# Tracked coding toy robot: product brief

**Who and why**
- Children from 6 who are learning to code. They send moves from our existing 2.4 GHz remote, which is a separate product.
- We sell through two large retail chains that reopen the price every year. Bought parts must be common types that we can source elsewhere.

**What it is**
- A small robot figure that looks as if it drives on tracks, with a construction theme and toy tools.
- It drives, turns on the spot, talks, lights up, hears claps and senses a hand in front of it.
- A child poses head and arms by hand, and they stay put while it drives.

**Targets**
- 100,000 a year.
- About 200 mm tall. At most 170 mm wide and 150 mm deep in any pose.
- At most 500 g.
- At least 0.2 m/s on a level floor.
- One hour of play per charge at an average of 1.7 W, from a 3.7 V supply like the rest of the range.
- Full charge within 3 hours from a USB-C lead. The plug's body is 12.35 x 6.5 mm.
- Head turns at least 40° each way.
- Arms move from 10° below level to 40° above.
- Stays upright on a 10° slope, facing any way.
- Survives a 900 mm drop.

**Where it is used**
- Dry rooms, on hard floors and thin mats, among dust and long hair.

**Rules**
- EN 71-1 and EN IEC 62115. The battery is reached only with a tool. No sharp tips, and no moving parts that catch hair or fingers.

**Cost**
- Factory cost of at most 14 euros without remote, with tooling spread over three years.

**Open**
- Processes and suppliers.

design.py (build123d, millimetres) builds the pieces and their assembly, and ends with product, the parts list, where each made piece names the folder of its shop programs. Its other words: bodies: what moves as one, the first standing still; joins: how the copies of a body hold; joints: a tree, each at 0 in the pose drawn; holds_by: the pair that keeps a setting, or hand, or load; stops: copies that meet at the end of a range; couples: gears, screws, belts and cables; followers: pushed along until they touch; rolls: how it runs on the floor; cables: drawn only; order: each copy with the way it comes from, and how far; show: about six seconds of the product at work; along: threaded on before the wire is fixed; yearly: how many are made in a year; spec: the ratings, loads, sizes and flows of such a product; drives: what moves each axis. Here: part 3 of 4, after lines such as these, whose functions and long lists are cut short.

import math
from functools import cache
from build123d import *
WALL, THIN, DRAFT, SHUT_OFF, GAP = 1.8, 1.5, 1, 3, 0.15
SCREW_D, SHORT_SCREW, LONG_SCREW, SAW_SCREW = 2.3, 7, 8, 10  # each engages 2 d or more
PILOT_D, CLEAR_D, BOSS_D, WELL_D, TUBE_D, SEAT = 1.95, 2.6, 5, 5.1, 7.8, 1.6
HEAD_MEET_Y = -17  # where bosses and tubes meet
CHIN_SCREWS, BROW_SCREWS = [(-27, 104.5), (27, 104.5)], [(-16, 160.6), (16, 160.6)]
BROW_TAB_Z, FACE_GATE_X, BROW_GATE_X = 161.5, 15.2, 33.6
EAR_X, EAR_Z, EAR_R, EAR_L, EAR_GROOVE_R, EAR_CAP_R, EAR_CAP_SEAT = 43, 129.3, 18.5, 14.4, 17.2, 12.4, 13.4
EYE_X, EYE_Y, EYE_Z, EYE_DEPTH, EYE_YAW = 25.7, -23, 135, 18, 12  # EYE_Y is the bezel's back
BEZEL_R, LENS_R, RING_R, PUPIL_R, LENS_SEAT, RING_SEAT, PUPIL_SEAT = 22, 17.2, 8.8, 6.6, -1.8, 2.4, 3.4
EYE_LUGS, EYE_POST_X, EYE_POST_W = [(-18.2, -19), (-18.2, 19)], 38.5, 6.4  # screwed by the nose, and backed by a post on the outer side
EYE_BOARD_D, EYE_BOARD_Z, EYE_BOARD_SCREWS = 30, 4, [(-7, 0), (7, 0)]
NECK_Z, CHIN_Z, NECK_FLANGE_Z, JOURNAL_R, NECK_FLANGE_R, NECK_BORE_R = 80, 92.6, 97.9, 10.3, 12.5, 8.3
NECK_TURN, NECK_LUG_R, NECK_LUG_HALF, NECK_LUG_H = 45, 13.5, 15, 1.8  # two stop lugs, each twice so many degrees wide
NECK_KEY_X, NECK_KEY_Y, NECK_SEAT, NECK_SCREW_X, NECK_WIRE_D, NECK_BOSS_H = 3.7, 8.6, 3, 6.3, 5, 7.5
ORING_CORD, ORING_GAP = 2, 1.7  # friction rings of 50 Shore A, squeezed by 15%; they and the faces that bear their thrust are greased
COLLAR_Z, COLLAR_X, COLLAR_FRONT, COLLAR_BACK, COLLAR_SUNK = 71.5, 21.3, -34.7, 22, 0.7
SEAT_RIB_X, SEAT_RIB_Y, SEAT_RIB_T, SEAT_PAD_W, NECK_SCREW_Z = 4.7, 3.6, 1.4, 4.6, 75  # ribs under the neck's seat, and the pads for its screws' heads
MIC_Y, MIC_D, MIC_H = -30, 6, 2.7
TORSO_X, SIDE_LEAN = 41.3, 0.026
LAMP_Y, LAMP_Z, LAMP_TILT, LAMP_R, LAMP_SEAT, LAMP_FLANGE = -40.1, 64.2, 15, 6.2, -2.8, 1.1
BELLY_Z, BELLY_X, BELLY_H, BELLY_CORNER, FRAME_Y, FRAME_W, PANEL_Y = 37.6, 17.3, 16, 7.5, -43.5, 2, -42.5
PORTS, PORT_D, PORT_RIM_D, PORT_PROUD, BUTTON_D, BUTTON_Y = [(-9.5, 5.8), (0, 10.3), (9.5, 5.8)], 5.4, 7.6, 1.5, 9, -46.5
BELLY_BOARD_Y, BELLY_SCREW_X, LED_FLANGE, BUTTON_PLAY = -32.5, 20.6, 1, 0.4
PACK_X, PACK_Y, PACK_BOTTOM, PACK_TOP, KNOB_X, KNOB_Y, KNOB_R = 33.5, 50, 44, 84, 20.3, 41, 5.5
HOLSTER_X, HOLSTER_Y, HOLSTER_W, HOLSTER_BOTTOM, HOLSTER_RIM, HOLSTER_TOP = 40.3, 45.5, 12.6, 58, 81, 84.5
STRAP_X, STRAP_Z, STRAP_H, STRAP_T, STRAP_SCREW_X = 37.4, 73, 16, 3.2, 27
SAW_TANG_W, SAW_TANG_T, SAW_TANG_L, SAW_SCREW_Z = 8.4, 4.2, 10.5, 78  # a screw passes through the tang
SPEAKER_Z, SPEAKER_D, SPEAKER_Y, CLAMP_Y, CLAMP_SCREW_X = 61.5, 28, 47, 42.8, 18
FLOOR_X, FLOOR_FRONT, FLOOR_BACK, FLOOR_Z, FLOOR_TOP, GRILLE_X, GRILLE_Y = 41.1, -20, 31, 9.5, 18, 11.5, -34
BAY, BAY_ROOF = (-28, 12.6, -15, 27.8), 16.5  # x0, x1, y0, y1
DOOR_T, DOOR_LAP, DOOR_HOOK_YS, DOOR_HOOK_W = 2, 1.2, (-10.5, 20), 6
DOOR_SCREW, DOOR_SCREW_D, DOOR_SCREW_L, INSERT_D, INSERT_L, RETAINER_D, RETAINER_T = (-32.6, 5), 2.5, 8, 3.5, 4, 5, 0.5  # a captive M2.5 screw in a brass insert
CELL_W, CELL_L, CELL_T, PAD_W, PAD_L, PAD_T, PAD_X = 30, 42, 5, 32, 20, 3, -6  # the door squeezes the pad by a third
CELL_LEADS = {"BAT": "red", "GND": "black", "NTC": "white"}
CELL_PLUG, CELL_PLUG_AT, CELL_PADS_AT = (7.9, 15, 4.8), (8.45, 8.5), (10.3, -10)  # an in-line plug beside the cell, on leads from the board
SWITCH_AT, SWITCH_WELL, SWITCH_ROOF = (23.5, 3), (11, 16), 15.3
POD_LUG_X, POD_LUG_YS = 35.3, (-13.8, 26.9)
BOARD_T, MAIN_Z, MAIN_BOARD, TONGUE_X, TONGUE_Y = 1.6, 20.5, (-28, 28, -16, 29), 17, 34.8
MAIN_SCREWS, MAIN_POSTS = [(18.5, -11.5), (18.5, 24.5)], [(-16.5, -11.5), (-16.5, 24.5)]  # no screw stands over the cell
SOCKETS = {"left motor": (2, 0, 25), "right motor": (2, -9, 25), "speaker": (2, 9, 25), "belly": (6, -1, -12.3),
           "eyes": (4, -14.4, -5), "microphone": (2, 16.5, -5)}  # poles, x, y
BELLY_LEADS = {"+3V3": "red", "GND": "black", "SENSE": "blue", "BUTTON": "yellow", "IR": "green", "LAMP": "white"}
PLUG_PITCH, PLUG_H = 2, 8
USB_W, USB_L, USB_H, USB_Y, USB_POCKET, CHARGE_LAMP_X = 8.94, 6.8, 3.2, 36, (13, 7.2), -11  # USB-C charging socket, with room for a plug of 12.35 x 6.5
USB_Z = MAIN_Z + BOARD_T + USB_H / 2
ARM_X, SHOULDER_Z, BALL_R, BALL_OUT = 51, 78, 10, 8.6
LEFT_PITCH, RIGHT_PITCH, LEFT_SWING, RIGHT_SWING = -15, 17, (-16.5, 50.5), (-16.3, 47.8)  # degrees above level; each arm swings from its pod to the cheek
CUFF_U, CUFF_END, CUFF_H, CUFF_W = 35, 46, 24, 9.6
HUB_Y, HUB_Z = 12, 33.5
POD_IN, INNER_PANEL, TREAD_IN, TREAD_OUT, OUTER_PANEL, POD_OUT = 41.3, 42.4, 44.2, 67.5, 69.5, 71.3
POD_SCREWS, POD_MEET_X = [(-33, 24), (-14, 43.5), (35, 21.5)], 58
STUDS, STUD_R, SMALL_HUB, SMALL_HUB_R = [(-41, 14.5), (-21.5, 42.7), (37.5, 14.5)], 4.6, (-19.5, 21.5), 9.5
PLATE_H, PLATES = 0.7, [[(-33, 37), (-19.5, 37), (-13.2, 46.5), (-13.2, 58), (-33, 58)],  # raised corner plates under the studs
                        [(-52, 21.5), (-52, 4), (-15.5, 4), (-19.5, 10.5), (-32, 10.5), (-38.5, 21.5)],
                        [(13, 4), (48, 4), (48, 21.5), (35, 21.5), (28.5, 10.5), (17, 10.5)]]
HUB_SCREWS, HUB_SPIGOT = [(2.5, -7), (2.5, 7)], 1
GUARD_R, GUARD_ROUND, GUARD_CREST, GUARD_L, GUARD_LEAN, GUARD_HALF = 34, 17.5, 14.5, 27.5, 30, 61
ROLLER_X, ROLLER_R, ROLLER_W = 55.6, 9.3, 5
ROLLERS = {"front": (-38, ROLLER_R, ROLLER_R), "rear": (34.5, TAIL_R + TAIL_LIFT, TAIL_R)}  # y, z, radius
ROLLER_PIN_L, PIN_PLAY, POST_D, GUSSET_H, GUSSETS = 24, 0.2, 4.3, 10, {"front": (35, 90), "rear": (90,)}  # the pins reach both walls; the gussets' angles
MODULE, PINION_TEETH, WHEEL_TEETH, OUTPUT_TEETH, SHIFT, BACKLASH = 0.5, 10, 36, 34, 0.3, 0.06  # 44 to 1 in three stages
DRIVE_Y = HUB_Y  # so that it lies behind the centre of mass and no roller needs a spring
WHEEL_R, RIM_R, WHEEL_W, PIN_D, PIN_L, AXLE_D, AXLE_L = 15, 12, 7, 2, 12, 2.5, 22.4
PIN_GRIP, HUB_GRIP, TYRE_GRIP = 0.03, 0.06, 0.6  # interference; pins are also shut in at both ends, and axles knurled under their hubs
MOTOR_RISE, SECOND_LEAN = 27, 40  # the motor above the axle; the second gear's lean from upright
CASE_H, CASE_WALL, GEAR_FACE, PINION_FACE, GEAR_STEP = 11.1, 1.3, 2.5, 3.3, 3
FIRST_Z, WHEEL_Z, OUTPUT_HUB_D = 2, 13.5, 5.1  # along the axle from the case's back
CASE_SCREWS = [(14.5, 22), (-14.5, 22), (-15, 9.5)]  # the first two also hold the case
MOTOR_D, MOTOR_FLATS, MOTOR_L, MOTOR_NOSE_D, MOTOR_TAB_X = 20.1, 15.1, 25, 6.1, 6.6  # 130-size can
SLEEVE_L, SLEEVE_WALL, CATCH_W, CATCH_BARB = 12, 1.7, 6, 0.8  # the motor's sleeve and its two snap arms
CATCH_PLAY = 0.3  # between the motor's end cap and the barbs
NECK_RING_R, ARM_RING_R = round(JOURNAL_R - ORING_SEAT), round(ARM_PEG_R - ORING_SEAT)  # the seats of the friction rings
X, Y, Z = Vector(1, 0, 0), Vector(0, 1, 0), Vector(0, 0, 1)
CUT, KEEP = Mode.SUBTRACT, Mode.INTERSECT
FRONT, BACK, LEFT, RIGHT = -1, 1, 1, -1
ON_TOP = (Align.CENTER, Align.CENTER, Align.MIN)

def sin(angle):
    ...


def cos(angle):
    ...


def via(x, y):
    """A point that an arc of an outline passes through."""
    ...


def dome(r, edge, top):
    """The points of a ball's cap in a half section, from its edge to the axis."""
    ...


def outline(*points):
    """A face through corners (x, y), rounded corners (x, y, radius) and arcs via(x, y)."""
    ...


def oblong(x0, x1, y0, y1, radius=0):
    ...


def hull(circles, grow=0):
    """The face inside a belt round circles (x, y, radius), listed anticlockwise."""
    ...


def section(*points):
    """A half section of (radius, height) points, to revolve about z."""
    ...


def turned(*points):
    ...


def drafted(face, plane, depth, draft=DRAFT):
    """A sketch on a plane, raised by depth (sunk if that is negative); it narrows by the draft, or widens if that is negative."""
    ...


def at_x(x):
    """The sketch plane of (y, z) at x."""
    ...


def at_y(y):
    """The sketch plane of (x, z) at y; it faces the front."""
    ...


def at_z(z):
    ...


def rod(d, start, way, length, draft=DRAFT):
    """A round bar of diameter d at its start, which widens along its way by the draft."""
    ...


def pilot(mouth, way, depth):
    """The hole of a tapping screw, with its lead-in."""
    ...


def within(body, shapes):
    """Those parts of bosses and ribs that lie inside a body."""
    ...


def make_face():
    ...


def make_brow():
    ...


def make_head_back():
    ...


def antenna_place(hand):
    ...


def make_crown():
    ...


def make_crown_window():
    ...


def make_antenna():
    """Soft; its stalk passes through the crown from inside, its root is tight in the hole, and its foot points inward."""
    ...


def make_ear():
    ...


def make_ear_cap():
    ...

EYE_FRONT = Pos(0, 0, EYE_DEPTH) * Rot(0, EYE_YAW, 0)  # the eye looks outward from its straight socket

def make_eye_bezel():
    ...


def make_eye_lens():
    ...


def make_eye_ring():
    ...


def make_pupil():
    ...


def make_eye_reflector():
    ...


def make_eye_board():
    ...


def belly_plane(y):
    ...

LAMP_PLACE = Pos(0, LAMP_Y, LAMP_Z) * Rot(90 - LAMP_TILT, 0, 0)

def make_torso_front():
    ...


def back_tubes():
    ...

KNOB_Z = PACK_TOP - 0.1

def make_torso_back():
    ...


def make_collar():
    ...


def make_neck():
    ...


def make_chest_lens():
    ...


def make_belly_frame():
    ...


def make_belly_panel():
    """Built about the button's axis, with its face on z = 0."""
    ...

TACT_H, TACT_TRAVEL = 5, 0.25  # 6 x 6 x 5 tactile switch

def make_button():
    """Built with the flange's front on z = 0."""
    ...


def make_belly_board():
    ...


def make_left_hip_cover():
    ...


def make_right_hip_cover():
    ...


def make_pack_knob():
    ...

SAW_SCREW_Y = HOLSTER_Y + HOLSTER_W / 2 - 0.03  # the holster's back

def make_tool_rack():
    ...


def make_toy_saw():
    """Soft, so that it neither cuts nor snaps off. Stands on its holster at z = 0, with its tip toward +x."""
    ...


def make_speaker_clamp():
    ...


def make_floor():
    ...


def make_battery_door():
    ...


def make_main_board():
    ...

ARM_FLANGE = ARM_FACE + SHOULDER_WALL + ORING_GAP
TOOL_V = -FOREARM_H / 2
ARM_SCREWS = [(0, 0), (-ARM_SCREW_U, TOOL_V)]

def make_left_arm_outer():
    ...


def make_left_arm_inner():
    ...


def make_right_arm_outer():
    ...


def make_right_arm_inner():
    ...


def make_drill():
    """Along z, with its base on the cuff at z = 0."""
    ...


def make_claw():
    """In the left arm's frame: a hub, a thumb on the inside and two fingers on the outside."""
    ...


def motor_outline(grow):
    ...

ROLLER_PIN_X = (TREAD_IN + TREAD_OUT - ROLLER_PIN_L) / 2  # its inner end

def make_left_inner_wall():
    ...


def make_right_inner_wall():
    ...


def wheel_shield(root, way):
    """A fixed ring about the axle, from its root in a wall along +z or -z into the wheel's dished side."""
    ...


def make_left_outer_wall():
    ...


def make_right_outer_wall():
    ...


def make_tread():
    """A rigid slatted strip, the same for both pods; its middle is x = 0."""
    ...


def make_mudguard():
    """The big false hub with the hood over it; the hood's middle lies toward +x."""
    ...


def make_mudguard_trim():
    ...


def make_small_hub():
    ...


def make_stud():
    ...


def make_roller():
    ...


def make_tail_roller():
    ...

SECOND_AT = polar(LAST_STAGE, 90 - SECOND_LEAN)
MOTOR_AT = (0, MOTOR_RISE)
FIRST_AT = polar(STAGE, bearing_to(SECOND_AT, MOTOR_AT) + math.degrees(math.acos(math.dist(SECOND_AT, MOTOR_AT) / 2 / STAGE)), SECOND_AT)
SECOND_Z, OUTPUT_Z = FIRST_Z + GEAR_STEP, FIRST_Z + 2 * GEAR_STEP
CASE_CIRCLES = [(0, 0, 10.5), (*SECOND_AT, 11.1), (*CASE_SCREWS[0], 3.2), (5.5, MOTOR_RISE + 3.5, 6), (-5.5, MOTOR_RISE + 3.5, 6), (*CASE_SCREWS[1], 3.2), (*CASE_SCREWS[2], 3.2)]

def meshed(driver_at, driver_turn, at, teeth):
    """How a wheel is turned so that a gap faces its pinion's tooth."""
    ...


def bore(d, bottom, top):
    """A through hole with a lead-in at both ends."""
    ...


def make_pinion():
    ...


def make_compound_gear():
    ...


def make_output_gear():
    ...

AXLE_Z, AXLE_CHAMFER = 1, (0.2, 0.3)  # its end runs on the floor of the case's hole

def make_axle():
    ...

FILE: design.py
def make_wheel():
    w, r = WHEEL_W / 2, RIM_R
    with BuildPart() as wheel:  # about its middle, where a bead holds the tyre
        revolve(section((0, -w), (2.7, -w), (2.8, -0.8), (r - 1.6, -0.8), (r - 1.5, -w), (r - 0.05, -w), (r, -1), (r + 0.6, -0.5), (r + 0.6, 0.5), (r, 1), (r - 0.05, w), (r - 1.5, w), (r - 1.6, 0.8), (2.8, 0.8), (2.7, w), (0, w)), Axis.Z)
        add(bore(AXLE_D - HUB_GRIP, -w, w), mode=CUT)
    return wheel.part


def make_tyre():  # as moulded; it is stretched onto the wheel
    w, r = WHEEL_W / 2, RIM_R - TYRE_GRIP / 2
    with BuildPart() as tyre:
        revolve(section((r, -w), (WHEEL_R - 0.1, -w, 1), (WHEEL_R, 0), (WHEEL_R - 0.1, w, 1), (r, w), (r, 1.1), (r + 0.65, 0.55), (r + 0.65, -0.55), (r, -1.1)), Axis.Z)
    return tyre.part


def on_both_flats(shape):
    """A shape drawn over the motor's upper flat, about its axis, and its copy under the lower one."""
    return [Pos(*MOTOR_AT) * Rot(0, 0, turn) * shape for turn in (0, 180)]


def motor_catches():
    """Two arms that snap over the motor's end cap."""
    flat, seat = MOTOR_FLATS / 2, -MOTOR_L - CATCH_PLAY
    end = seat - 2.8
    side = outline((flat + 0.2, 0.5 - SLEEVE_L), (flat - CATCH_BARB, seat), (flat - CATCH_BARB + 0.05, seat - 0.7), (flat + 0.5, end), (flat + 1.4, end), (flat + SLEEVE_WALL - 0.11, 0.5 - SLEEVE_L))
    return on_both_flats(within(drafted(oblong(-CATCH_W / 2, CATCH_W / 2, 0, flat + 5), at_z(0.5 - SLEEVE_L), -20), drafted(side, at_x(-5), 10, 0)))


def catch_windows():
    """The ways from the gear room to the faces of the two barbs."""
    flat, half = MOTOR_FLATS / 2, CATCH_W / 2
    ends = (at_z(-MOTOR_L - CATCH_PLAY) * oblong(-half, half, flat - 1.5, flat + 0.05), at_z(THIN + 0.1) * oblong(-half - 1.4, half + 1.4, flat - 2.9, flat + 0.32))
    return on_both_flats(Solid.make_loft([end.outer_wire() for end in ends], ruled=True))


def motor_nose_seat():
    """The hole that centres the motor by its nose."""
    r = MOTOR_NOSE_D / 2 + 0.04
    return Pos(*MOTOR_AT) * turned((0, 0), (r + 0.3, 0), (r, 0.3), (r, THIN), (0, THIN))


def make_gear_case():
    with BuildPart() as case:
        add(drafted(hull(CASE_CIRCLES), at_z(CASE_H), -CASE_H))
        add(drafted(hull(CASE_CIRCLES, -CASE_WALL), at_z(CASE_H), THIN - CASE_H), mode=CUT)
        add(drafted(motor_outline(SLEEVE_WALL), at_z(0), -SLEEVE_L, 0.55))
        add(drafted(motor_outline(0.05), at_z(0), -SLEEVE_L, -0.55), mode=CUT)  # the motor goes in from the torso's side
        add(motor_catches())
        add([rod(BOSS_D, (x, y, CASE_H), -Z, CASE_H - 1) for x, y in CASE_SCREWS])
        add([rod(d, (*at, top), -Z, top - 1) for at, d, top in ((FIRST_AT, 4, FIRST_Z - 0.1), (SECOND_AT, 3.8, SECOND_Z - 0.1), ((0, 0), AXLE_D + 2.4, SECOND_Z - 0.5))])
        add([motor_nose_seat(), *catch_windows()], mode=CUT)
        add([pilot((x, y, z), way, CASE_H / 2 + 0.1) for x, y in CASE_SCREWS for z, way in ((0, Z), (CASE_H, -Z))], mode=CUT)
        add([rod(PIN_D - PIN_GRIP, (*at, -1), Z, 8, 0) for at in (FIRST_AT, SECOND_AT)] + [rod(AXLE_D + 0.14, (0, 0, AXLE_Z), Z, 6, 0)], mode=CUT)
    return case.part


def make_gear_cover():
    post, r = FIRST_Z + GEAR_FACE + PINION_FACE + 0.2, PIN_D / 2 + 0.06
    socket = lambda at, mouth, end: Pos(*at) * turned((0, mouth), (r + 0.35, mouth), (r, mouth + 0.35), (r, end), (0, end))
    with BuildPart() as cover:
        extrude(at_z(CASE_H) * hull(CASE_CIRCLES), SEAT)
        with BuildPart(mode=Mode.PRIVATE) as lip:  # sets the cover to the case, above the gears
            add(drafted(hull(CASE_CIRCLES, -CASE_WALL - 0.05), at_z(CASE_H), -1.5, 4))
            add(drafted(hull(CASE_CIRCLES, -CASE_WALL - 1.25), at_z(CASE_H), -1.5, 0), mode=CUT)
            add([rod(d, (*at, 5), Z, 10, 0) for at, d in [((0, 0), 21), *[(at, BOSS_D + 2) for at in CASE_SCREWS]]], mode=CUT)
        add(lip.part)
        add(rod(4.2, (*FIRST_AT, post), Z, GEAR_STEP + 0.5))
        add(wheel_shield(CASE_H + SEAT - 0.5, 1))
        add([socket(FIRST_AT, post, PIN_L + 0.3), socket(SECOND_AT, CASE_H, PIN_L + 0.3)], mode=CUT)
        add([rod(CLEAR_D, (x, y, CASE_H), Z, 3, 0) for x, y in CASE_SCREWS] + [bore(OUTPUT_HUB_D + 0.2, CASE_H, CASE_H + SEAT)], mode=CUT)
    return cover.part


# ---------------------------------------------------------------- bought parts
def make_screw(length):
    r = SCREW_D / 2
    with BuildPart() as screw:
        revolve(section((0, -length), (0.25, -length), (r, 1.85 - length), (r, 0), (2.2, 0), (2.2, 1.1), (1.45, 1.9), (0, 1.9)), Axis.Z)
        with Locations((0, 0, 1.9)):
            Box(2.2, 0.5, 2, mode=CUT)
            Box(0.5, 2.2, 2, mode=CUT)
    return screw.part


def make_door_screw():
    r, length = DOOR_SCREW_D / 2, DOOR_SCREW_L
    with BuildPart() as screw:
        revolve(section((0, -length), (r - 0.3, -length), (r, 0.3 - length), (r, 0), (2.5, 0), (2.5, 0.95), (1.45, 2.1), (0, 2.1)), Axis.Z)
        with Locations((0, 0, 2.1)):
            Box(2.4, 0.5, 2.4, mode=CUT)
            Box(0.5, 2.4, 2.4, mode=CUT)
    return screw.part


def make_insert():  # drawn without its knurl
    with BuildPart() as insert:
        add(rod(INSERT_D, (0, 0, 0), -Z, INSERT_L, 0))
        Hole(DOOR_SCREW_D / 2)
    return insert.part


def make_retainer():
    with BuildPart() as washer:
        Cylinder(RETAINER_D / 2, RETAINER_T, align=ON_TOP)
        Hole(DOOR_SCREW_D / 2)
    return washer.part


def make_pin(length):
    with BuildPart() as pin:
        Cylinder(PIN_D / 2, length, align=ON_TOP)
        chamfer(pin.edges().filter_by(GeomType.CIRCLE), 0.2)
    return pin.part


def make_o_ring(inside):
    with BuildPart() as ring:
        Torus((inside + ORING_CORD) / 2, ORING_CORD / 2)
    return ring.part


def make_motor_can():
    with BuildPart() as motor:
        extrude(Pos(0, -MOTOR_RISE) * motor_outline(0), 5 - MOTOR_L)
        fillet(motor.edges().group_by(Axis.Z)[-1], 0.9)
        extrude(Pos(0, -MOTOR_RISE, 5 - MOTOR_L) * motor_outline(-0.05), -5)  # plastic end cap
        Cylinder(MOTOR_NOSE_D / 2, 1.6, align=ON_TOP)
        Cylinder(PIN_D / 2 + 0.02, 5.2, mode=CUT)
        add(rod(MOTOR_NOSE_D, (0, 0, -MOTOR_L), -Z, 1.5, 0))
        with Locations((-MOTOR_TAB_X, 0, -MOTOR_L - 1.5), (MOTOR_TAB_X, 0, -MOTOR_L - 1.5)):
            Box(0.4, 2, 3)
    return motor.part


def make_motor_shaft():
    with BuildPart() as shaft:
        add(rod(PIN_D, (0, 0, -2.5), Z, 11.5, 0))
        chamfer(shaft.edges().group_by(Axis.Z)[-1], 0.2)
    return shaft.part


def make_suppressor():
    """A 100 nF disc whose leads lie on the ends of the motor's tags."""
    with BuildPart() as capacitor:
        Cylinder(2.2, 2, align=ON_TOP)
        fillet(capacitor.edges().filter_by(GeomType.CIRCLE), 0.6)
        with Locations((0, 0, 1)):
            Box(2 * MOTOR_TAB_X + 1, 0.5, 0.5)
    return capacitor.part


def make_speaker():
    r = SPEAKER_D / 2
    with BuildPart() as speaker:
        revolve(section(*dome(4.9, -2, -1.1)[::-1], (r - 4.7, -0.6), via(r - 3.7, -0.3), (r - 2.8, -0.6), (r - 2, -0.6), (r - 2, 0), (r, 0), (r, -1.1), (r - 2.3, -1.1), (r - 2.6, -3.1), (6.75, -3.1), (6.75, -5, 0.5), (0, -5)), Axis.Z)
        with Locations((0, -8.9, -3.4)):
            Box(5.2, 3.6, 0.6)  # terminal board
    return speaker.part


def make_microphone():
    with BuildPart() as microphone:
        Cylinder(MIC_D / 2, MIC_H, align=ON_TOP)
        fillet(microphone.edges().filter_by(GeomType.CIRCLE), 0.2)
        with Locations((-1.1, 0, -0.1), (1.1, 0, -0.1)):
            Cylinder(0.65, 0.2)  # solder pads
    return microphone.part


def make_cell():
    with BuildPart() as cell:
        Box(CELL_W, CELL_L, CELL_T, align=ON_TOP)
        fillet(cell.edges().filter_by(Axis.Y), 1.5)
    return cell.part


def make_cell_pad():  # as sold, before it is squeezed
    with BuildPart() as pad:
        Box(PAD_W, PAD_L, PAD_T, align=ON_TOP)
    return pad.part


def make_cell_connector():
    """Two keyed housings, mated; each gives two fingers a grip."""
    w, l, h = CELL_PLUG
    with BuildPart() as connector:
        with Locations((0, -2.5, 0)):
            Box(w, l - 5, h)
        Box(w - 1.4, l, h - 1.2)
        with Locations((0, l / 2 - 0.5, 0)):
            Box(w, 1, h)
    return connector.part


def make_charge_socket():
    """USB-C, for power only; its mouth is at y = 0."""
    with BuildPart() as socket:
        extrude(at_y(0) * oblong(-USB_W / 2, USB_W / 2, -USB_H / 2, USB_H / 2, 1.3), USB_L)
        extrude(at_y(0) * oblong(-4.17, 4.17, -1.28, 1.28, 1.1), 6.2, mode=CUT)
        extrude(at_y(-1.7) * oblong(-3.35, 3.35, -0.35, 0.35), 4.6)
    return socket.part


SWITCH_H, SWITCH_TRAVEL = 3.5, 2  # slide switch 8.5 x 3.7, lever 5


def make_switch_body():
    with BuildPart() as body:
        Box(8.5, 3.7, SWITCH_H, align=ON_TOP)
        with Locations((0, 0, SWITCH_H)):
            Box(2 + SWITCH_TRAVEL, 1.7, 2, mode=CUT)
    return body.part


def make_switch_lever():
    with BuildPart() as lever:
        with Locations((-SWITCH_TRAVEL / 2, 0, SWITCH_H - 0.95)):
            Box(2, 1.5, 5.95, align=ON_TOP)
    return lever.part


def make_key_body():
    with BuildPart() as body:
        Box(6, 6, 3.5, align=ON_TOP)
        with Locations((0, 0, TACT_H - 2.3 - TACT_TRAVEL)):
            Cylinder(1.85, 3, align=ON_TOP, mode=CUT)
    return body.part


def make_key_plunger():
    with BuildPart() as plunger:
        add(rod(3.5, (0, 0, TACT_H - 2.3), Z, 2.3, 0))
        chamfer(plunger.edges().group_by(Axis.Z)[-1], 0.15)
    return plunger.part


def make_lamp(d, height):
    """A leaded diode with its flange on z = 0."""
    with BuildPart() as lamp:
        revolve(section((0, 0), (d / 2 + 0.4, 0), (d / 2 + 0.4, LED_FLANGE), (d / 2, LED_FLANGE), *dome(d / 2, height - d / 2, height)), Axis.Z)
    return lamp.part


def make_aerial():
    """A quarter wave of stiff wire, cranked away from the motor."""
    with BuildPart() as aerial:
        with BuildLine() as way:
            FilletPolyline((0, 0, 0), (0, 0, 4), (10, 0, 14), (10, 0, 27.5), radius=3)
        with BuildSketch():
            Circle(0.5)
        sweep(path=way.line)
    return aerial.part


def make_sleeve():
    with BuildPart() as sleeve:
        Cylinder(NECK_WIRE_D / 2 + 0.1, 26, align=ON_TOP)
        Hole(NECK_WIRE_D / 2 - 0.6)
    return sleeve.part


def make_connector(poles):
    """A keyed 2 mm socket with its plug in it."""
    length = PLUG_PITCH * (poles - 1)
    with BuildPart() as connector:
        Box(length + 3.9, 4.5, 6, align=ON_TOP)
        with Locations((0, 0.3, 6)):
            Box(length + 3.4, 3.4, PLUG_H - 6, align=ON_TOP)
        with Locations((0, -2.25, 4.5)):
            Box(max(length - 1, 1), 1, 3, mode=CUT)  # the key's slot
    return connector.part


# ---------------------------------------------------------------- places
HANDS = (LEFT, RIGHT)


def facing(point, way):
    """The place of a round part whose z points along way."""
    return Plane(point, z_dir=way).location


def eye_place(hand):
    return Plane((hand * EYE_X, EYE_Y, EYE_Z), x_dir=X * hand, z_dir=-Y).location


def arm_place(hand):
    return Pos(hand * ARM_X, 0, SHOULDER_Z) * Rot(-(LEFT_PITCH if hand == LEFT else RIGHT_PITCH), 0, 0)


def drive_place(hand):
    return Plane((hand * TREAD_IN, DRIVE_Y, WHEEL_R), x_dir=Y * hand, z_dir=X * hand).location


def guard_place(hand):
    return Plane((hand * OUTER_PANEL, HUB_Y, HUB_Z), x_dir=(0, sin(GUARD_LEAN), cos(GUARD_LEAN)), z_dir=X * hand).location


def spot(place, x=0, y=0, z=0):
    return [round(v, 3) for v in (place * Pos(x, y, z)).position]


FIRST_TURN = meshed(MOTOR_AT, 0, FIRST_AT, WHEEL_TEETH)
SECOND_TURN = meshed(FIRST_AT, FIRST_TURN, SECOND_AT, WHEEL_TEETH)
OUTPUT_TURN = meshed(SECOND_AT, SECOND_TURN, (0, 0), OUTPUT_TEETH)
BELLY_FACE = belly_plane(BELLY_BOARD_Y).location  # the parts' side of the belly board
SPEAKER_PLACE = Plane((0, SPEAKER_Y, SPEAKER_Z), x_dir=-X, z_dir=Y).location
SWITCH_PLACE = Plane((*SWITCH_AT, MAIN_Z), x_dir=Y, z_dir=-Z).location
CELL_AT = (BAY[0] + CELL_W / 2 + 0.7, (BAY[2] + BAY[3]) / 2)
MAIN_TOP, CELL_PLUG_Z = MAIN_Z + BOARD_T, BAY_ROOF - CELL_PLUG[2] / 2
BELLY_PADS_Z, EYE_PAD_Y, AERIAL_AT = 19, 1.25, (-14.3, 18.8)  # where leads are soldered in

if __name__ == "__main__":
    short_screw, long_screw, saw_screw = make_screw(SHORT_SCREW), make_screw(LONG_SCREW), make_screw(SAW_SCREW)
    pin, roller_pin, tail_roller = make_pin(PIN_L), make_pin(ROLLER_PIN_L), make_tail_roller()
    antenna, ear, ear_cap, bezel, lens, eye_ring, pupil = make_antenna(), make_ear(), make_ear_cap(), make_eye_bezel(), make_eye_lens(), make_eye_ring(), make_pupil()
    reflector, eye_board, knob, saw, shoulder_ring = make_eye_reflector(), make_eye_board(), make_pack_knob(), make_toy_saw(), make_o_ring(2 * ARM_RING_R)
    tread, mudguard, trim, small_hub, stud, roller = make_tread(), make_mudguard(), make_mudguard_trim(), make_small_hub(), make_stud(), make_roller()
    case, cover, can, shaft, suppressor, pinion = make_gear_case(), make_gear_cover(), make_motor_can(), make_motor_shaft(), make_suppressor(), make_pinion()
    gear, output_gear, axle, wheel, tyre = make_compound_gear(), make_output_gear(), make_axle(), make_wheel(), make_tyre()
    diode, two_poles = make_lamp(5, 8.6), make_connector(2)
    eyes, drives = [eye_place(hand) for hand in HANDS], [drive_place(hand) for hand in HANDS]
    assembly = Compound(children=[
        make_floor(),  # Floor-1
        make_battery_door(),  # Battery door-1
        facing((*DOOR_SCREW, FLOOR_Z - DOOR_T), -Z) * make_door_screw(),  # Door screw-1
        facing((*DOOR_SCREW, FLOOR_Z + RETAINER_T), -Z) * make_insert(),  # Door insert-1
        Pos(*DOOR_SCREW, FLOOR_Z) * make_retainer(),  # Screw retainer-1
        Pos(PAD_X, CELL_AT[1], FLOOR_Z) * make_cell_pad(),  # Cell pad-1
        Pos(*CELL_AT, BAY_ROOF - CELL_T) * make_cell(),  # Cell-1
        Pos(0, 0, MAIN_Z) * make_main_board(),  # Main board-1
        *[Pos(x, y, MAIN_TOP) * short_screw for x, y in MAIN_SCREWS],  # Main board screw
        *[Pos(x, y, MAIN_TOP) * two_poles for poles, x, y in SOCKETS.values() if poles == 2],  # Two-pole connector
        Pos(*CELL_PLUG_AT, CELL_PLUG_Z) * make_cell_connector(),  # Cell connector-1
        Pos(0, USB_Y, USB_Z) * make_charge_socket(),  # Charge socket-1
        Pos(*SOCKETS["eyes"][1:], MAIN_TOP) * make_connector(4),  # Eye connector-1
        Pos(*SOCKETS["belly"][1:], MAIN_TOP) * make_connector(len(BELLY_LEADS)),  # Belly connector-1
        Pos(*AERIAL_AT, MAIN_TOP) * Rot(0, 0, 90) * make_aerial(),  # Aerial-1
        SWITCH_PLACE * make_switch_body(),  # Slide switch body-1
        SWITCH_PLACE * make_switch_lever(),  # Slide switch lever-1
        make_left_inner_wall(),  # Left inner wall-1
        make_right_inner_wall(),  # Right inner wall-1
        make_left_outer_wall(),  # Left outer wall-1
        make_right_outer_wall(),  # Right outer wall-1
        *[Pos(hand * (TREAD_IN + TREAD_OUT) / 2, 0, 0) * tread for hand in HANDS],  # Tread
        *[guard_place(hand) * mudguard for hand in HANDS],  # Mudguard
        *[guard_place(hand) * trim for hand in HANDS],  # Mudguard trim
        *[guard_place(hand) * facing((x, y, -HUB_SPIGOT - SEAT), -Z) * short_screw for hand in HANDS for x, y in HUB_SCREWS],  # Mudguard screw
        *[facing((hand * OUTER_PANEL, *SMALL_HUB), X * hand) * small_hub for hand in HANDS],  # Small hub
        *[facing((hand * (OUTER_PANEL + PLATE_H), y, z), X * hand) * Rot(0, 0, 45) * stud for hand in HANDS for y, z in STUDS],  # Stud
        *[facing((hand * (POD_MEET_X - SEAT), y, z), -X * hand) * long_screw for hand in HANDS for y, z in POD_SCREWS],  # Pod screw
        *[Pos(hand * POD_LUG_X, y, FLOOR_TOP + WALL) * long_screw for hand in HANDS for y in POD_LUG_YS],  # Floor screw
        *[facing((hand * ROLLER_X, *ROLLERS["front"][:2]), X * hand) * roller for hand in HANDS],  # Roller
        *[facing((hand * ROLLER_X, *ROLLERS["rear"][:2]), X * hand) * tail_roller for hand in HANDS],  # Tail roller
        *[facing((hand * ROLLER_PIN_X, y, z), X * hand) * roller_pin for hand in HANDS for y, z, _ in ROLLERS.values()],  # Roller pin
        *[drive * case for drive in drives],  # Gear case
        *[drive * cover for drive in drives],  # Gear cover
        *[drive * Pos(x, y, CASE_H + SEAT) * short_screw for drive in drives for x, y in CASE_SCREWS],  # Gear cover screw
        *[drive * facing((x, y, INNER_PANEL - TREAD_IN), -Z) * short_screw for drive in drives for x, y in CASE_SCREWS[:2]],  # Gear case screw
        *[drive * Pos(*MOTOR_AT) * can for drive in drives],  # Motor can
        *[drive * Pos(*MOTOR_AT) * shaft for drive in drives],  # Motor shaft
        *[drive * Pos(*MOTOR_AT, -MOTOR_L - 4.25) * suppressor for drive in drives],  # Suppression capacitor
        *[drive * Pos(*MOTOR_AT, FIRST_Z + 0.15) * pinion for drive in drives],  # Pinion
        *[drive * Pos(*at, 0.1) * pin for drive in drives for at in (FIRST_AT, SECOND_AT)],  # Gear pin
        *[drive * Pos(*at, z) * Rot(0, 0, turn) * gear for drive in drives for at, z, turn in ((FIRST_AT, FIRST_Z, FIRST_TURN), (SECOND_AT, SECOND_Z, SECOND_TURN))],  # Compound gear
        *[drive * Pos(0, 0, OUTPUT_Z) * Rot(0, 0, OUTPUT_TURN) * output_gear for drive in drives],  # Output gear
        *[drive * Pos(0, 0, AXLE_Z + 0.1) * axle for drive in drives],  # Axle
        *[drive * Pos(0, 0, WHEEL_Z + WHEEL_W / 2) * wheel for drive in drives],  # Wheel
        *[drive * Pos(0, 0, WHEEL_Z + WHEEL_W / 2) * tyre for drive in drives],  # Tyre
        make_torso_front(),  # Torso front-1
        make_torso_back(),  # Torso back-1
        *[facing((x, y + SEAT, z), Y) * long_screw for x, y, z in back_tubes()],  # Torso screw
        make_left_hip_cover(),  # Left hip cover-1
        make_right_hip_cover(),  # Right hip cover-1
        LAMP_PLACE * make_chest_lens(),  # Chest lens-1

        make_belly_frame(),  # Belly frame-1
        belly_plane(PANEL_Y).location * make_belly_panel(),  # Belly panel-1
        belly_plane(PANEL_Y + SEAT).location * make_button(),  # Button-1
        BELLY_FACE * Pos(0, 0, -BOARD_T) * make_belly_board(),  # Belly board-1
        *[facing((hand * BELLY_SCREW_X, BELLY_BOARD_Y + BOARD_T, BELLY_Z), Y) * long_screw for hand in HANDS],  # Belly screw
        BELLY_FACE * make_key_body(),  # Tactile switch body-1
        BELLY_FACE * make_key_plunger(),  # Tactile switch plunger-1
        *[BELLY_FACE * Pos(x, y, 0) * diode for x, y in PORTS[::2]],  # Infrared emitter
        BELLY_FACE * Pos(*PORTS[1], 0) * diode,  # Infrared receiver-1
        BELLY_FACE * Pos(0, LAMP_Z - BELLY_Z, 0) * make_lamp(3, 5.2),  # Chest lamp-1
        SPEAKER_PLACE * make_speaker(),  # Speaker-1
        at_y(CLAMP_Y).location * Pos(0, SPEAKER_Z, 0) * make_speaker_clamp(),  # Speaker clamp-1
        *[facing((hand * CLAMP_SCREW_X, CLAMP_Y - SEAT, SPEAKER_Z), -Y) * short_screw for hand in HANDS],  # Speaker screw
        *[Pos(hand * KNOB_X, KNOB_Y, KNOB_Z) * knob for hand in HANDS],  # Pack knob
        make_tool_rack(),  # Tool rack-1
        *[facing((hand * STRAP_SCREW_X, PACK_Y + STRAP_T - 0.06, STRAP_Z), Y) * long_screw for hand in HANDS],  # Rack screw
        *[Plane((hand * HOLSTER_X, HOLSTER_Y, HOLSTER_TOP), x_dir=X * hand, z_dir=Z).location * saw for hand in HANDS],  # Toy saw
        *[facing((hand * HOLSTER_X, SAW_SCREW_Y, SAW_SCREW_Z), Y) * saw_screw for hand in HANDS],  # Saw screw
        make_collar(),  # Collar-1
        Pos(0, MIC_Y, COLLAR_Z + 0.2) * make_microphone(),  # Microphone-1
        make_neck(),  # Neck-1
        *[facing((hand * NECK_SCREW_X, 0, NECK_SCREW_Z), -Z) * saw_screw for hand in HANDS],  # Neck screw
        Pos(0, 0, NECK_FLANGE_Z - ORING_GAP / 2) * make_o_ring(2 * NECK_RING_R),  # Neck friction ring-1
        Pos(0, 0, NECK_Z - 6) * make_sleeve(),  # Cable sleeve-1
        make_face(),  # Face-1
        make_brow(),  # Brow-1
        facing((0, EYE_Y, BROW_TAB_Z), Y) * short_screw,  # Brow screw-1
        make_head_back(),  # Head back-1
        *[facing((x, HEAD_MEET_Y + SEAT, z), Y) * long_screw for x, z in CHIN_SCREWS + BROW_SCREWS],  # Head screw
        make_crown(),  # Crown-1
        make_crown_window(),  # Crown window-1
        *[antenna_place(hand) * antenna for hand in HANDS],  # Antenna
        *[facing((hand * EAR_X, 0, EAR_Z), X * hand) * ear for hand in HANDS],  # Ear
        *[facing((hand * (EAR_X + EAR_CAP_SEAT), 0, EAR_Z), X * hand) * ear_cap for hand in HANDS],  # Ear cap
        *[eye * bezel for eye in eyes],  # Eye bezel
        *[eye * EYE_FRONT * lens for eye in eyes],  # Eye lens
        *[eye * EYE_FRONT * Pos(0, 0, RING_SEAT) * eye_ring for eye in eyes],  # Eye ring
        *[eye * EYE_FRONT * Pos(0, 0, PUPIL_SEAT) * pupil for eye in eyes],  # Pupil
        *[eye * reflector for eye in eyes],  # Eye reflector
        *[eye * Pos(0, 0, EYE_BOARD_Z) * eye_board for eye in eyes],  # Eye board
        *[eye * Pos(x, y, EYE_BOARD_Z + BOARD_T) * short_screw for eye in eyes for x, y in EYE_BOARD_SCREWS],  # Eye board screw
        *[eye * facing((x, y, -SEAT), -Z) * long_screw for eye in eyes for x, y in EYE_LUGS],  # Eye screw
        arm_place(LEFT) * make_left_arm_outer(),  # Left arm outer-1
        arm_place(LEFT) * make_left_arm_inner(),  # Left arm inner-1
        arm_place(LEFT) * make_claw(),  # Claw-1
        arm_place(RIGHT) * make_right_arm_outer(),  # Right arm outer-1
        arm_place(RIGHT) * make_right_arm_inner(),  # Right arm inner-1
        arm_place(RIGHT) * Plane((0, -CUFF_END, TOOL_V), x_dir=X, z_dir=-Y).location * make_drill(),  # Drill-1
        *[arm_place(hand) * facing((-hand * SEAT, y, z), -X * hand) * short_screw for hand in HANDS for y, z in ARM_SCREWS],  # Arm screw
        *[facing((hand * (ARM_X - ARM_FLANGE + ORING_GAP / 2), 0, SHOULDER_Z), X) * shoulder_ring for hand in HANDS],  # Shoulder friction ring
    ])


# ---------------------------------------------------------------- product
YELLOW, TEAL, BLACK, WHITE = "#f7b216 plastic", "#149cae plastic", "#26262b plastic", "#eeeef4 plastic"
UP, DOWN, AHEAD, BEHIND = [0, 0, 1], [0, 0, -1], [0, -1, 0], [0, 1, 0]
SIDES = ((LEFT, "left", 1), (RIGHT, "right", 2))


def made(finish, *names, material="ABS"):
    return {name: {"folder": name.lower().replace(" ", "_"), "material": material, "finish": finish} for name in names}


def bought(kind, *names, **more):
    return {name: {"bought": kind, **more} for name in names}


def copies(name, count, first=1):
    return [f"{name}-{k}" for k in range(first, first + count)]


def share(name, count, n):
    """The copies of a piece that belong to the left (1) or the right (2) side."""
    return copies(name, count, count * (n - 1) + 1)


def put(what, way=None, travel=15, **more):
    return {"put": [what] if isinstance(what, str) else what, **({"from": way, "travel": travel} if way else {}), **more}


def group(name, *steps):
    return {"group": name, "steps": list(steps)}


def pod_steps(hand, side, n):
    out, inward, wall = [hand, 0, 0], [-hand, 0, 0], side.capitalize()
    first, second = share("Compound gear", 2, n)
    return [
        group(f"{side} axle", put(f"Axle-{n}"), put(f"Output gear-{n}", out)),
        group(f"{side} wheel", put(f"Wheel-{n}"), put(f"Tyre-{n}", out)),
        group(f"{side} drive", put(f"Gear case-{n}"), put(share("Gear pin", 2, n), out), put([f"Motor can-{n}", f"Motor shaft-{n}"], inward, 45),
              put(f"Pinion-{n}", out), put(f"Suppression capacitor-{n}", inward),  # the shaft's tail stands on an anvil while the pinion is pressed on, so the capacitor comes after it
              put(first, out), put(second, out), put(f"@{side} axle", out), put(f"Gear cover-{n}", out, 25), put(share("Gear cover screw", 3, n), out), put(f"@{side} wheel", out)),
        group(f"{side} mudguard", put(f"Mudguard-{n}"), put(f"Mudguard trim-{n}", out)),
        group(f"{side} outer wall", put(f"{wall} outer wall-1"), put([f"Small hub-{n}", *share("Stud", 3, n)], out), put(f"@{side} mudguard", out, 35), put(share("Mudguard screw", 2, n), inward)),
        group(f"{side} pod", put(f"{wall} inner wall-1"), put(f"@{side} drive", out, 50), put(share("Gear case screw", 2, n), inward), put([f"Tread-{n}", f"Roller-{n}", f"Tail roller-{n}"], out, 30),  # the rollers lie in the tread's slots, and their skirts slide over the inner posts
              put(share("Roller pin", 2, n), out, 30), put(f"@{side} outer wall", out, 35), put(share("Pod screw", 3, n), inward, 30))]


def eye_steps(hand, side, n):
    gaze = [round(hand * sin(EYE_YAW), 4), round(-cos(EYE_YAW), 4), 0]
    return [group(f"{side} lens", put(f"Eye lens-{n}"), put(f"Eye ring-{n}", gaze), put(f"Pupil-{n}", gaze)),
            group(f"{side} reflector", put(f"Eye reflector-{n}"), put(f"Eye board-{n}", AHEAD, 20), put(share("Eye board screw", 2, n), AHEAD, 20)),
            group(f"{side} ear", put(f"Ear-{n}"), put(f"Ear cap-{n}", [hand, 0, 0]))]


def arm_steps(hand, side, n):
    name, inward = side.capitalize(), [-hand, 0, 0]
    return group(f"{side} arm", put(f"{name} arm outer-1"), put("Claw-1" if hand == LEFT else "Drill-1", inward, 20), put(f"{name} arm inner-1", inward, 20), put(share("Arm screw", 2, n), inward, 35),
                 put(f"Shoulder friction ring-{n}", in_place="opened"))  # a closed ring, stretched over the flange


def pole(socket, k):
    """Where the k-th wire leaves a plug on the main board."""
    poles, x, y = SOCKETS[socket]
    return [x + PLUG_PITCH * (k - (poles - 1) / 2), y + 0.3, MAIN_TOP + PLUG_H]


def wire(colour, *through):
    """A 26 AWG lead through (point, direction), or (body, point, direction) where it isn't on the base."""
    return {"d": 1, "finish": f"{colour} plastic", "through": [list(stop) if len(stop) == 3 else ["base", *stop] for stop in through]}


def leads():
    wires = []
    for k, colour in enumerate(("red", "black")):
        way = 2 * k - 1
        for hand, side, n in SIDES:
            tag = spot(drive_place(hand), way * MOTOR_TAB_X, MOTOR_RISE + 0.6, -MOTOR_L - 3)
            start = pole(f"{side} motor", k)
            under = [([(start[0] + hand * 9) / 2, 17.5, 35], [0.8 * (hand == LEFT), -1, 0.1])] if tag[1] < DRIVE_Y else []  # to the front tag, under the other lead
            wires.append(wire(colour, (start, UP), *under, (tag, [hand, 0, 0])))
            lane = [hand * 0.9, way * 0.9]
            start = pole("eyes", k + 2 * (2 - n))
            wires.append(wire(colour, (start, UP), ([-9 + lane[0], lane[1] - 3, 55], UP), ([*lane, NECK_Z - 8], UP), ([*lane, NECK_Z + 21], UP), ("head", [hand * 4, 4 + 1.5 * way, 116], [0.2 * hand, 0.3, 1]),
                              ("head", [hand * 17, 2, EYE_Z - 5 + 1.5 * hand * way], [hand, -0.6, 0.5]), ("head", [hand * EYE_X, EYE_Y + 6, EYE_Z + hand * way * EYE_PAD_Y], AHEAD),
                              ("head", [hand * EYE_X, EYE_Y - EYE_BOARD_Z, EYE_Z + hand * way * EYE_PAD_Y], AHEAD)))
        start = pole("speaker", k)  # with a loop, so that it is plugged in before the back goes on
        wires.append(wire(colour, (start, UP), ([start[0], 28, 44], UP), ([start[0] + 2, 14, 57], [0, -0.5, 1]), ([start[0], 21, 67], BEHIND), ([start[0] - 4, 33, 60], [-0.4, 0.3, -1]),
                          ([1.4 * way, SPEAKER_Y - 3.7, SPEAKER_Z - 8.9], BEHIND)))
        start = pole("microphone", k)
        wires.append(wire(colour, (start, UP), ([start[0] - 3, -5, 52], UP), ([9 + way, -14, 62], [-0.4, -1, 0.4]), ([2.5 + 1.1 * way, -26, 66], [-0.5, -0.7, 0.6]), ([1.1 * way, MIC_Y, COLLAR_Z], UP)))
    for k, colour in enumerate(CELL_LEADS.values()):  # the plug swings out of the bay on its leads
        (x, y), half, across = CELL_PLUG_AT, CELL_PLUG[1] / 2, PLUG_PITCH * (1 - k)
        wires.append(wire(colour, ([CELL_AT[0] + CELL_W / 2, CELL_AT[1] + CELL_L / 2 - 0.8 - 1.2 * k, CELL_PLUG_Z], [1, 0, 0]), ([x + across, y + half, CELL_PLUG_Z], AHEAD)))
        wires.append(wire(colour, ([x + across, y - half, CELL_PLUG_Z], AHEAD), ([x + across + 0.8, -6, CELL_PLUG_Z], [0.2, -1, 0]), ([CELL_PADS_AT[0] + across, CELL_PADS_AT[1], BAY_ROOF + SEAT], UP),
                          ([CELL_PADS_AT[0] + across, CELL_PADS_AT[1], MAIN_Z], UP)))
    for k, colour in enumerate(BELLY_LEADS.values()):  # with a loop between the motors, so that they are plugged in while the chest is still off
        start, x = pole("belly", k), PLUG_PITCH * (k - (len(BELLY_LEADS) - 1) / 2)
        wires.append(wire(colour, (start, UP), ([x, -6, 37], BEHIND), ([x, 14, 37], BEHIND), ([x, 23, 47], UP), ([x, 14, BELLY_Z + BELLY_PADS_Z], AHEAD),
                          ([x, BELLY_BOARD_Y + BOARD_T, BELLY_Z + BELLY_PADS_Z], AHEAD)))
    return wires


MOTOR = "small brushed DC motor 130, 3.7 V, 8000 rpm, 4 ohm, plain shaft"
GEAR_TRAIN = (("second gear", "wheel", SECOND_AT, OUTPUT_TEETH), ("first gear", "second gear", FIRST_AT, WHEEL_TEETH), ("rotor", "first gear", MOTOR_AT, WHEEL_TEETH))

product = {
    "name": "Tracked coding toy robot",
    "yearly": 100000,
    "pieces": {  # gate marks on faces that fit are trimmed flush
        **made(YELLOW, "Brow", "Torso front", "Torso back", "Left arm outer", "Left arm inner", "Right arm outer", "Right arm inner", "Stud"),
        **made(TEAL, "Head back", "Crown", "Ear", "Belly frame", "Button", "Left hip cover", "Right hip cover", "Left inner wall", "Right inner wall", "Left outer wall", "Right outer wall", "Mudguard trim"),
        **made(BLACK, "Ear cap", "Eye bezel", "Pupil", "Neck", "Collar", "Belly panel", "Pack knob", "Floor", "Battery door", "Drill", "Claw", "Mudguard", "Small hub", "Speaker clamp"),
        **made(BLACK, "Gear case", "Gear cover", material="PA6"),
        **made(WHITE, "Face", "Crown window", "Eye reflector", "Tool rack"),
        **made("#3c3c44 plastic", "Tread"),
        **made("#f59a2e plastic", "Eye ring"),
        **made("#38b81c plastic", "Eye lens", material="PC"),
        **made("#f0281e plastic", "Chest lens", material="PC"),
        **made(BLACK, "Antenna", "Toy saw", "Tyre", material="TPE"),  # antennas and saws of 85 Shore A, tyres of 60
        **made(BLACK, "Roller", "Tail roller", "Wheel", material="acetal (POM)"),
        **made(WHITE, "Pinion", "Compound gear", "Output gear", material="acetal (POM)"),
        **made("nickel", "Axle", material="cold-heading steel C10C"),
        **made("green", "Main board", "Belly board", material="FR4"),
        **made("white", "Eye board", material="FR4"),
        **bought(f"TAPPING {SCREW_D}x{SHORT_SCREW}", "Main board screw", "Mudguard screw", "Gear cover screw", "Gear case screw", "Speaker screw", "Brow screw", "Eye board screw", "Arm screw"),
        **bought(f"TAPPING {SCREW_D}x{LONG_SCREW}", "Pod screw", "Floor screw", "Torso screw", "Belly screw", "Head screw", "Eye screw", "Rack screw"),
        **bought(f"TAPPING {SCREW_D}x{SAW_SCREW}", "Saw screw", "Neck screw"),
        **bought(f"ISO7045 M{DOOR_SCREW_D}x{DOOR_SCREW_L}", "Door screw"),
        **bought(f"INSERT M{DOOR_SCREW_D}x{INSERT_L}", "Door insert"),
        **bought(f"ISO2338 {PIN_D}x{PIN_L}", "Gear pin"),
        **bought(f"ISO2338 {PIN_D}x{ROLLER_PIN_L}", "Roller pin"),
        **bought(f"ORING {2 * NECK_RING_R}x{ORING_CORD}", "Neck friction ring"),
        **bought(f"ORING {2 * ARM_RING_R}x{ORING_CORD}", "Shoulder friction ring"),
        **bought(MOTOR, "Motor can", material="steel", finish="zinc steel", grams=16.6),
        **bought(MOTOR, "Motor shaft", material="steel", finish="steel", grams=0.27),
        **bought("ceramic disc capacitor 100 nF 50 V", "Suppression capacitor", material="ceramic, tinned copper leads", finish="#c8862a plastic", grams=0.1),
        **bought("lithium polymer pouch cell 503040, 3.7 V, 0.6 Ah, 5 C, with protection board and thermistor", "Cell", material="cell in aluminium foil", finish="aluminium", grams=12),
        **bought("wire aerial 2.4 GHz, insulated 1 x 31", "Aerial", material="tinned copper", finish="white plastic", grams=0.1),
        **bought("silicone cable sleeve 5.2 x 3.8, 26 long", "Cable sleeve", material="silicone", finish="black rubber", grams=0.3),
        **bought("nylon retaining washer for an M2.5 screw, 5 x 0.5", "Screw retainer", material="pa6", finish="white plastic", grams=0.01),
        **bought("self-adhesive foam pad 32 x 20 x 3", "Cell pad", material="foam", finish="dark grey", grams=0.1),
        **bought("mylar cone speaker 28 mm, 8 ohm, 0.5 W", "Speaker", material="zinc steel", finish="zinc steel", grams=5.5),
        **bought("electret microphone 6 mm, -42 dB", "Microphone", material="aluminium", finish="aluminium", grams=0.25),
        **bought("slide switch SS12D00, 1 pole, 2 ways, 0.5 A", "Slide switch body", material="zinc steel", finish="zinc steel", grams=0.24),
        **bought("slide switch SS12D00, 1 pole, 2 ways, 0.5 A", "Slide switch lever", material="pom", finish="black plastic", grams=0.04),
        **bought("tactile switch 6 x 6 x 5, 1.6 N", "Tactile switch body", material="pa6, tinned brass legs", finish="black plastic", grams=0.25),
        **bought("tactile switch 6 x 6 x 5, 1.6 N", "Tactile switch plunger", material="pom", finish="grey plastic", grams=0.03),
        **bought("infrared LED 5 mm, 940 nm, 1.3 V, 20 mA, 0.03 W", "Infrared emitter", material="epoxy, tinned leads", finish="#101018 plastic", grams=0.3),
        **bought("infrared photodiode 5 mm, 940 nm", "Infrared receiver", material="epoxy, tinned leads", finish="#101018 plastic", grams=0.3),
        **bought("red LED 3 mm, 10 mA", "Chest lamp", material="epoxy, tinned leads", finish="red plastic", grams=0.15),
        **bought("JST PH socket with keyed plug, 2 poles, 2 A", "Two-pole connector", material="pa6, tinned brass pins", finish="white plastic", grams=0.2),
        **bought("keyed wire-to-wire plug pair, 2 mm pitch, 3 poles, 2 A", "Cell connector", material="pa6, tinned brass pins", finish="white plastic", grams=0.5),
        **bought("USB-C socket USB4125, 6 poles, 5 V 3 A", "Charge socket", material="stainless steel", finish="steel", grams=0.5),
        **bought("JST PH socket with keyed plug, 4 poles, 2 A", "Eye connector", material="pa6, tinned brass pins", finish="white plastic", grams=0.4),
        **bought("JST PH socket with keyed plug, 6 poles, 2 A", "Belly connector", material="pa6, tinned brass pins", finish="white plastic", grams=0.7),
    },
    "bodies": {
        "base": ["Floor-1"],
        "head": ["Face-1", "Brow-1", "Brow screw-1", "Head back-1", "Crown-1", "Crown window-1", *copies("Head screw", 4), *copies("Eye board screw", 4), *copies("Eye screw", 4),
                 *[copy for name in ("Antenna", "Ear", "Ear cap", "Eye bezel", "Eye lens", "Eye ring", "Pupil", "Eye reflector", "Eye board") for copy in copies(name, 2)]],
        "left arm": ["Left arm outer-1", "Left arm inner-1", "Claw-1", "Shoulder friction ring-1", *share("Arm screw", 2, 1)],
        "right arm": ["Right arm outer-1", "Right arm inner-1", "Drill-1", "Shoulder friction ring-2", *share("Arm screw", 2, 2)],
        "button": ["Button-1"],
        "plunger": ["Tactile switch plunger-1"],
        "switch lever": ["Slide switch lever-1"],
        **{f"{side} {body}": parts for hand, side, n in SIDES for body, parts in (
            ("wheel", [f"Axle-{n}", f"Output gear-{n}", f"Wheel-{n}", f"Tyre-{n}"]), ("second gear", [f"Compound gear-{2 * n}"]), ("first gear", [f"Compound gear-{2 * n - 1}"]),
            ("rotor", [f"Motor shaft-{n}", f"Pinion-{n}"]), ("front roller", [f"Roller-{n}"]), ("rear roller", [f"Tail roller-{n}"]))},
    },
    "joins": [  # glue is solvent cement between mouldings; gears, pins and friction rings get silicone grease, which is not drawn
        ["Cell pad-1", "Battery door-1", "glue"], ["Crown window-1", "Crown-1", "glue"], ["Chest lens-1", "Torso front-1", "glue"], ["Microphone-1", "Collar-1", "glue"],
        ["Cable sleeve-1", "Neck-1", "press"], ["Door insert-1", "Floor-1", "press"],  # the insert is pressed in hot
        *[[copy, "Main board-1", "solder"] for copy in (*copies("Two-pole connector", 4), "Charge socket-1", "Eye connector-1", "Belly connector-1", "Slide switch body-1", "Aerial-1")],
        *[[copy, "Belly board-1", "solder"] for copy in (*copies("Infrared emitter", 2), "Infrared receiver-1", "Chest lamp-1", "Tactile switch body-1")],
        *[join for hand, side, n in SIDES for wall in [side.capitalize()] for join in (
            [f"Antenna-{n}", "Crown-1", "press"], [f"Ear cap-{n}", f"Ear-{n}", "glue"], [f"Pupil-{n}", f"Eye lens-{n}", "glue"], [f"Eye ring-{n}", f"Eye lens-{n}", "glue"],
            [f"{wall} hip cover-1", "Torso front-1", "glue"], [f"Pack knob-{n}", "Torso back-1", "glue"], [f"Mudguard trim-{n}", f"Mudguard-{n}", "glue"],
            *[[copy, f"{wall} outer wall-1", "glue"] for copy in (f"Small hub-{n}", *share("Stud", 3, n))],
            *[[copy, f"{wall} inner wall-1", "press"] for copy in share("Roller pin", 2, n)], *[[copy, f"Gear case-{n}", "press"] for copy in share("Gear pin", 2, n)],
            [f"Pinion-{n}", f"Motor shaft-{n}", "press"], [f"Output gear-{n}", f"Axle-{n}", "press"], [f"Wheel-{n}", f"Axle-{n}", "press"], [f"Tyre-{n}", f"Wheel-{n}", "press"],
            [f"Motor can-{n}", f"Gear case-{n}", "snap"], [f"Suppression capacitor-{n}", f"Motor can-{n}", "solder"])],
    ],
    "joints": [
        {"name": "neck", "type": "hinge", "on": "base", "moves": "head", "at": [0, 0, CHIN_Z + 1], "axis": UP, "range": [-NECK_TURN, NECK_TURN], "holds_by": ["Neck friction ring-1", "Head back-1"]},
        *[{"name": f"{side} shoulder", "type": "hinge", "on": "base", "moves": f"{side} arm", "at": [hand * (TORSO_X - 1), 0, SHOULDER_Z], "axis": [-1, 0, 0], "range": [swing[0] - pitch, swing[1] - pitch],
           "holds_by": [f"Shoulder friction ring-{n}", "Torso front-1"]} for (hand, side, n), swing, pitch in zip(SIDES, (LEFT_SWING, RIGHT_SWING), (LEFT_PITCH, RIGHT_PITCH))],
        {"name": "button", "type": "slide", "on": "base", "moves": "button", "at": [0, PANEL_Y, BELLY_Z], "axis": BEHIND, "range": [0, BUTTON_PLAY + TACT_TRAVEL]},
        {"name": "plunger", "type": "slide", "on": "base", "moves": "plunger", "at": spot(BELLY_FACE, z=TACT_H - 2), "axis": BEHIND, "range": [0, TACT_TRAVEL]},
        {"name": "power switch", "type": "slide", "on": "base", "moves": "switch lever", "at": spot(SWITCH_PLACE, z=SWITCH_H), "axis": BEHIND, "range": [0, SWITCH_TRAVEL]},
        *[{"name": f"{side} {body}", "type": "hinge", "on": "base", "moves": f"{side} {body}", "at": at, "axis": [1, 0, 0]} for hand, side, n in SIDES for body, at in (
            ("wheel", spot(drive_place(hand), z=CASE_H)), *[(f"{end} roller", [hand * ROLLER_X, y, z]) for end, (y, z, _) in ROLLERS.items()],
            *[(body, spot(drive_place(hand), *at, SECOND_Z)) for body, _, at, _ in GEAR_TRAIN])],
    ],
    "stops": [
        *[{"joint": "neck", "at": end, "between": ["Head back-1", "Neck-1"]} for end in (-NECK_TURN, NECK_TURN)],
        {"joint": "left shoulder", "at": LEFT_SWING[0] - LEFT_PITCH, "between": ["Left arm outer-1", "Tread-1"]},
        {"joint": "left shoulder", "at": LEFT_SWING[1] - LEFT_PITCH, "between": ["Claw-1", "Face-1"]},
        {"joint": "right shoulder", "at": RIGHT_SWING[0] - RIGHT_PITCH, "between": ["Right arm inner-1", "Right inner wall-1"]},
        {"joint": "right shoulder", "at": RIGHT_SWING[1] - RIGHT_PITCH, "between": ["Right arm inner-1", "Face-1"]},
        {"joint": "button", "at": 0, "between": ["Button-1", "Belly panel-1"]},
        {"joint": "button", "at": BUTTON_PLAY + TACT_TRAVEL, "between": ["Button-1", "Tactile switch plunger-1"]},
        {"joint": "plunger", "at": TACT_TRAVEL, "between": ["Tactile switch plunger-1", "Tactile switch body-1"]},
        *[{"joint": "power switch", "at": end, "between": ["Slide switch lever-1", "Slide switch body-1"]} for end in (0, SWITCH_TRAVEL)],
    ],
    "followers": [{"joint": "plunger", "between": ["Tactile switch plunger-1", "Button-1"], "toward": -1}],  # the switch's own dome returns it, and the button as far as its free play
    "couples": [{"follows": f"{side} {body}", "drive": f"{side} {drive}", "ratio": -teeth / PINION_TEETH, "between": pair} for hand, side, n in SIDES for (body, drive, _, teeth), pair in zip(GEAR_TRAIN, (
        [f"Compound gear-{2 * n}", f"Output gear-{n}"], [f"Compound gear-{2 * n - 1}", f"Compound gear-{2 * n}"], [f"Pinion-{n}", f"Compound gear-{2 * n - 1}"]))],
    # 44 to 1, 73% efficient: 0.7 mN m at the motor is the rating, and 1.6 mN m at the bridge's limit of 0.5 A the peak; the tyre slips at 0.026 N m.
    # The speed is that on a level floor, 0.25 m/s, at 0.15 A a motor.
    "drives": [{"joint": f"{side} wheel", "by": [f"Motor can-{n}", f"Motor shaft-{n}"], "rated": 0.022, "peak": 0.05, "speed": 960} for hand, side, n in SIDES],
    "rolls": {"along": AHEAD, "wheels": [[f"{side} {body}", copy] for hand, side, n in SIDES
                                         for body, copy in (("wheel", f"Tyre-{n}"), ("front roller", f"Roller-{n}"))]},  # the rear rollers touch only when it rocks back
    # Supply: the cell gives 3.7 V, 0.45 A in play and 1.35 A at most, through its plug (BT1), a resettable fuse of 1.5 A and two transistors that the slide switch turns on.
    # 5 V rail: the USB-C socket (J9) feeds charger U7, which fills the cell in place at 0.3 A and reads its thermistor; the controller senses the lead, and sleeps meanwhile.
    # The door is opened only to renew the cell. The USB lead and the remote are not drawn
    # 3.7 V rail: bridge U2 to the left motor (J2) and the right motor (J3); amplifier U4 to the speaker (J4), 0.2 A.
    # The bridge limits each motor to 0.5 A, or 1 W when it is stalled; the controller reads the shunts and stops it after two seconds.
    # 3.3 V rail, from regulator U3, 0.14 A: controller U1, sound memory U6, radio U5 with its wire aerial, microphone (J5), eye boards (J6, four leads up the neck),
    # and the belly board (J7, six leads) with button, infrared emitters (each behind 100 ohm), receiver and chest lamp.
    # There is no brake, encoder or stop button: the bridge shorts the motors to stop them, also when the radio link is lost.
    # The eye leads are threaded through the neck before their contacts go into the plug, and hot-melt glue relieves each soldered end; neither is drawn
    "cables": leads(),
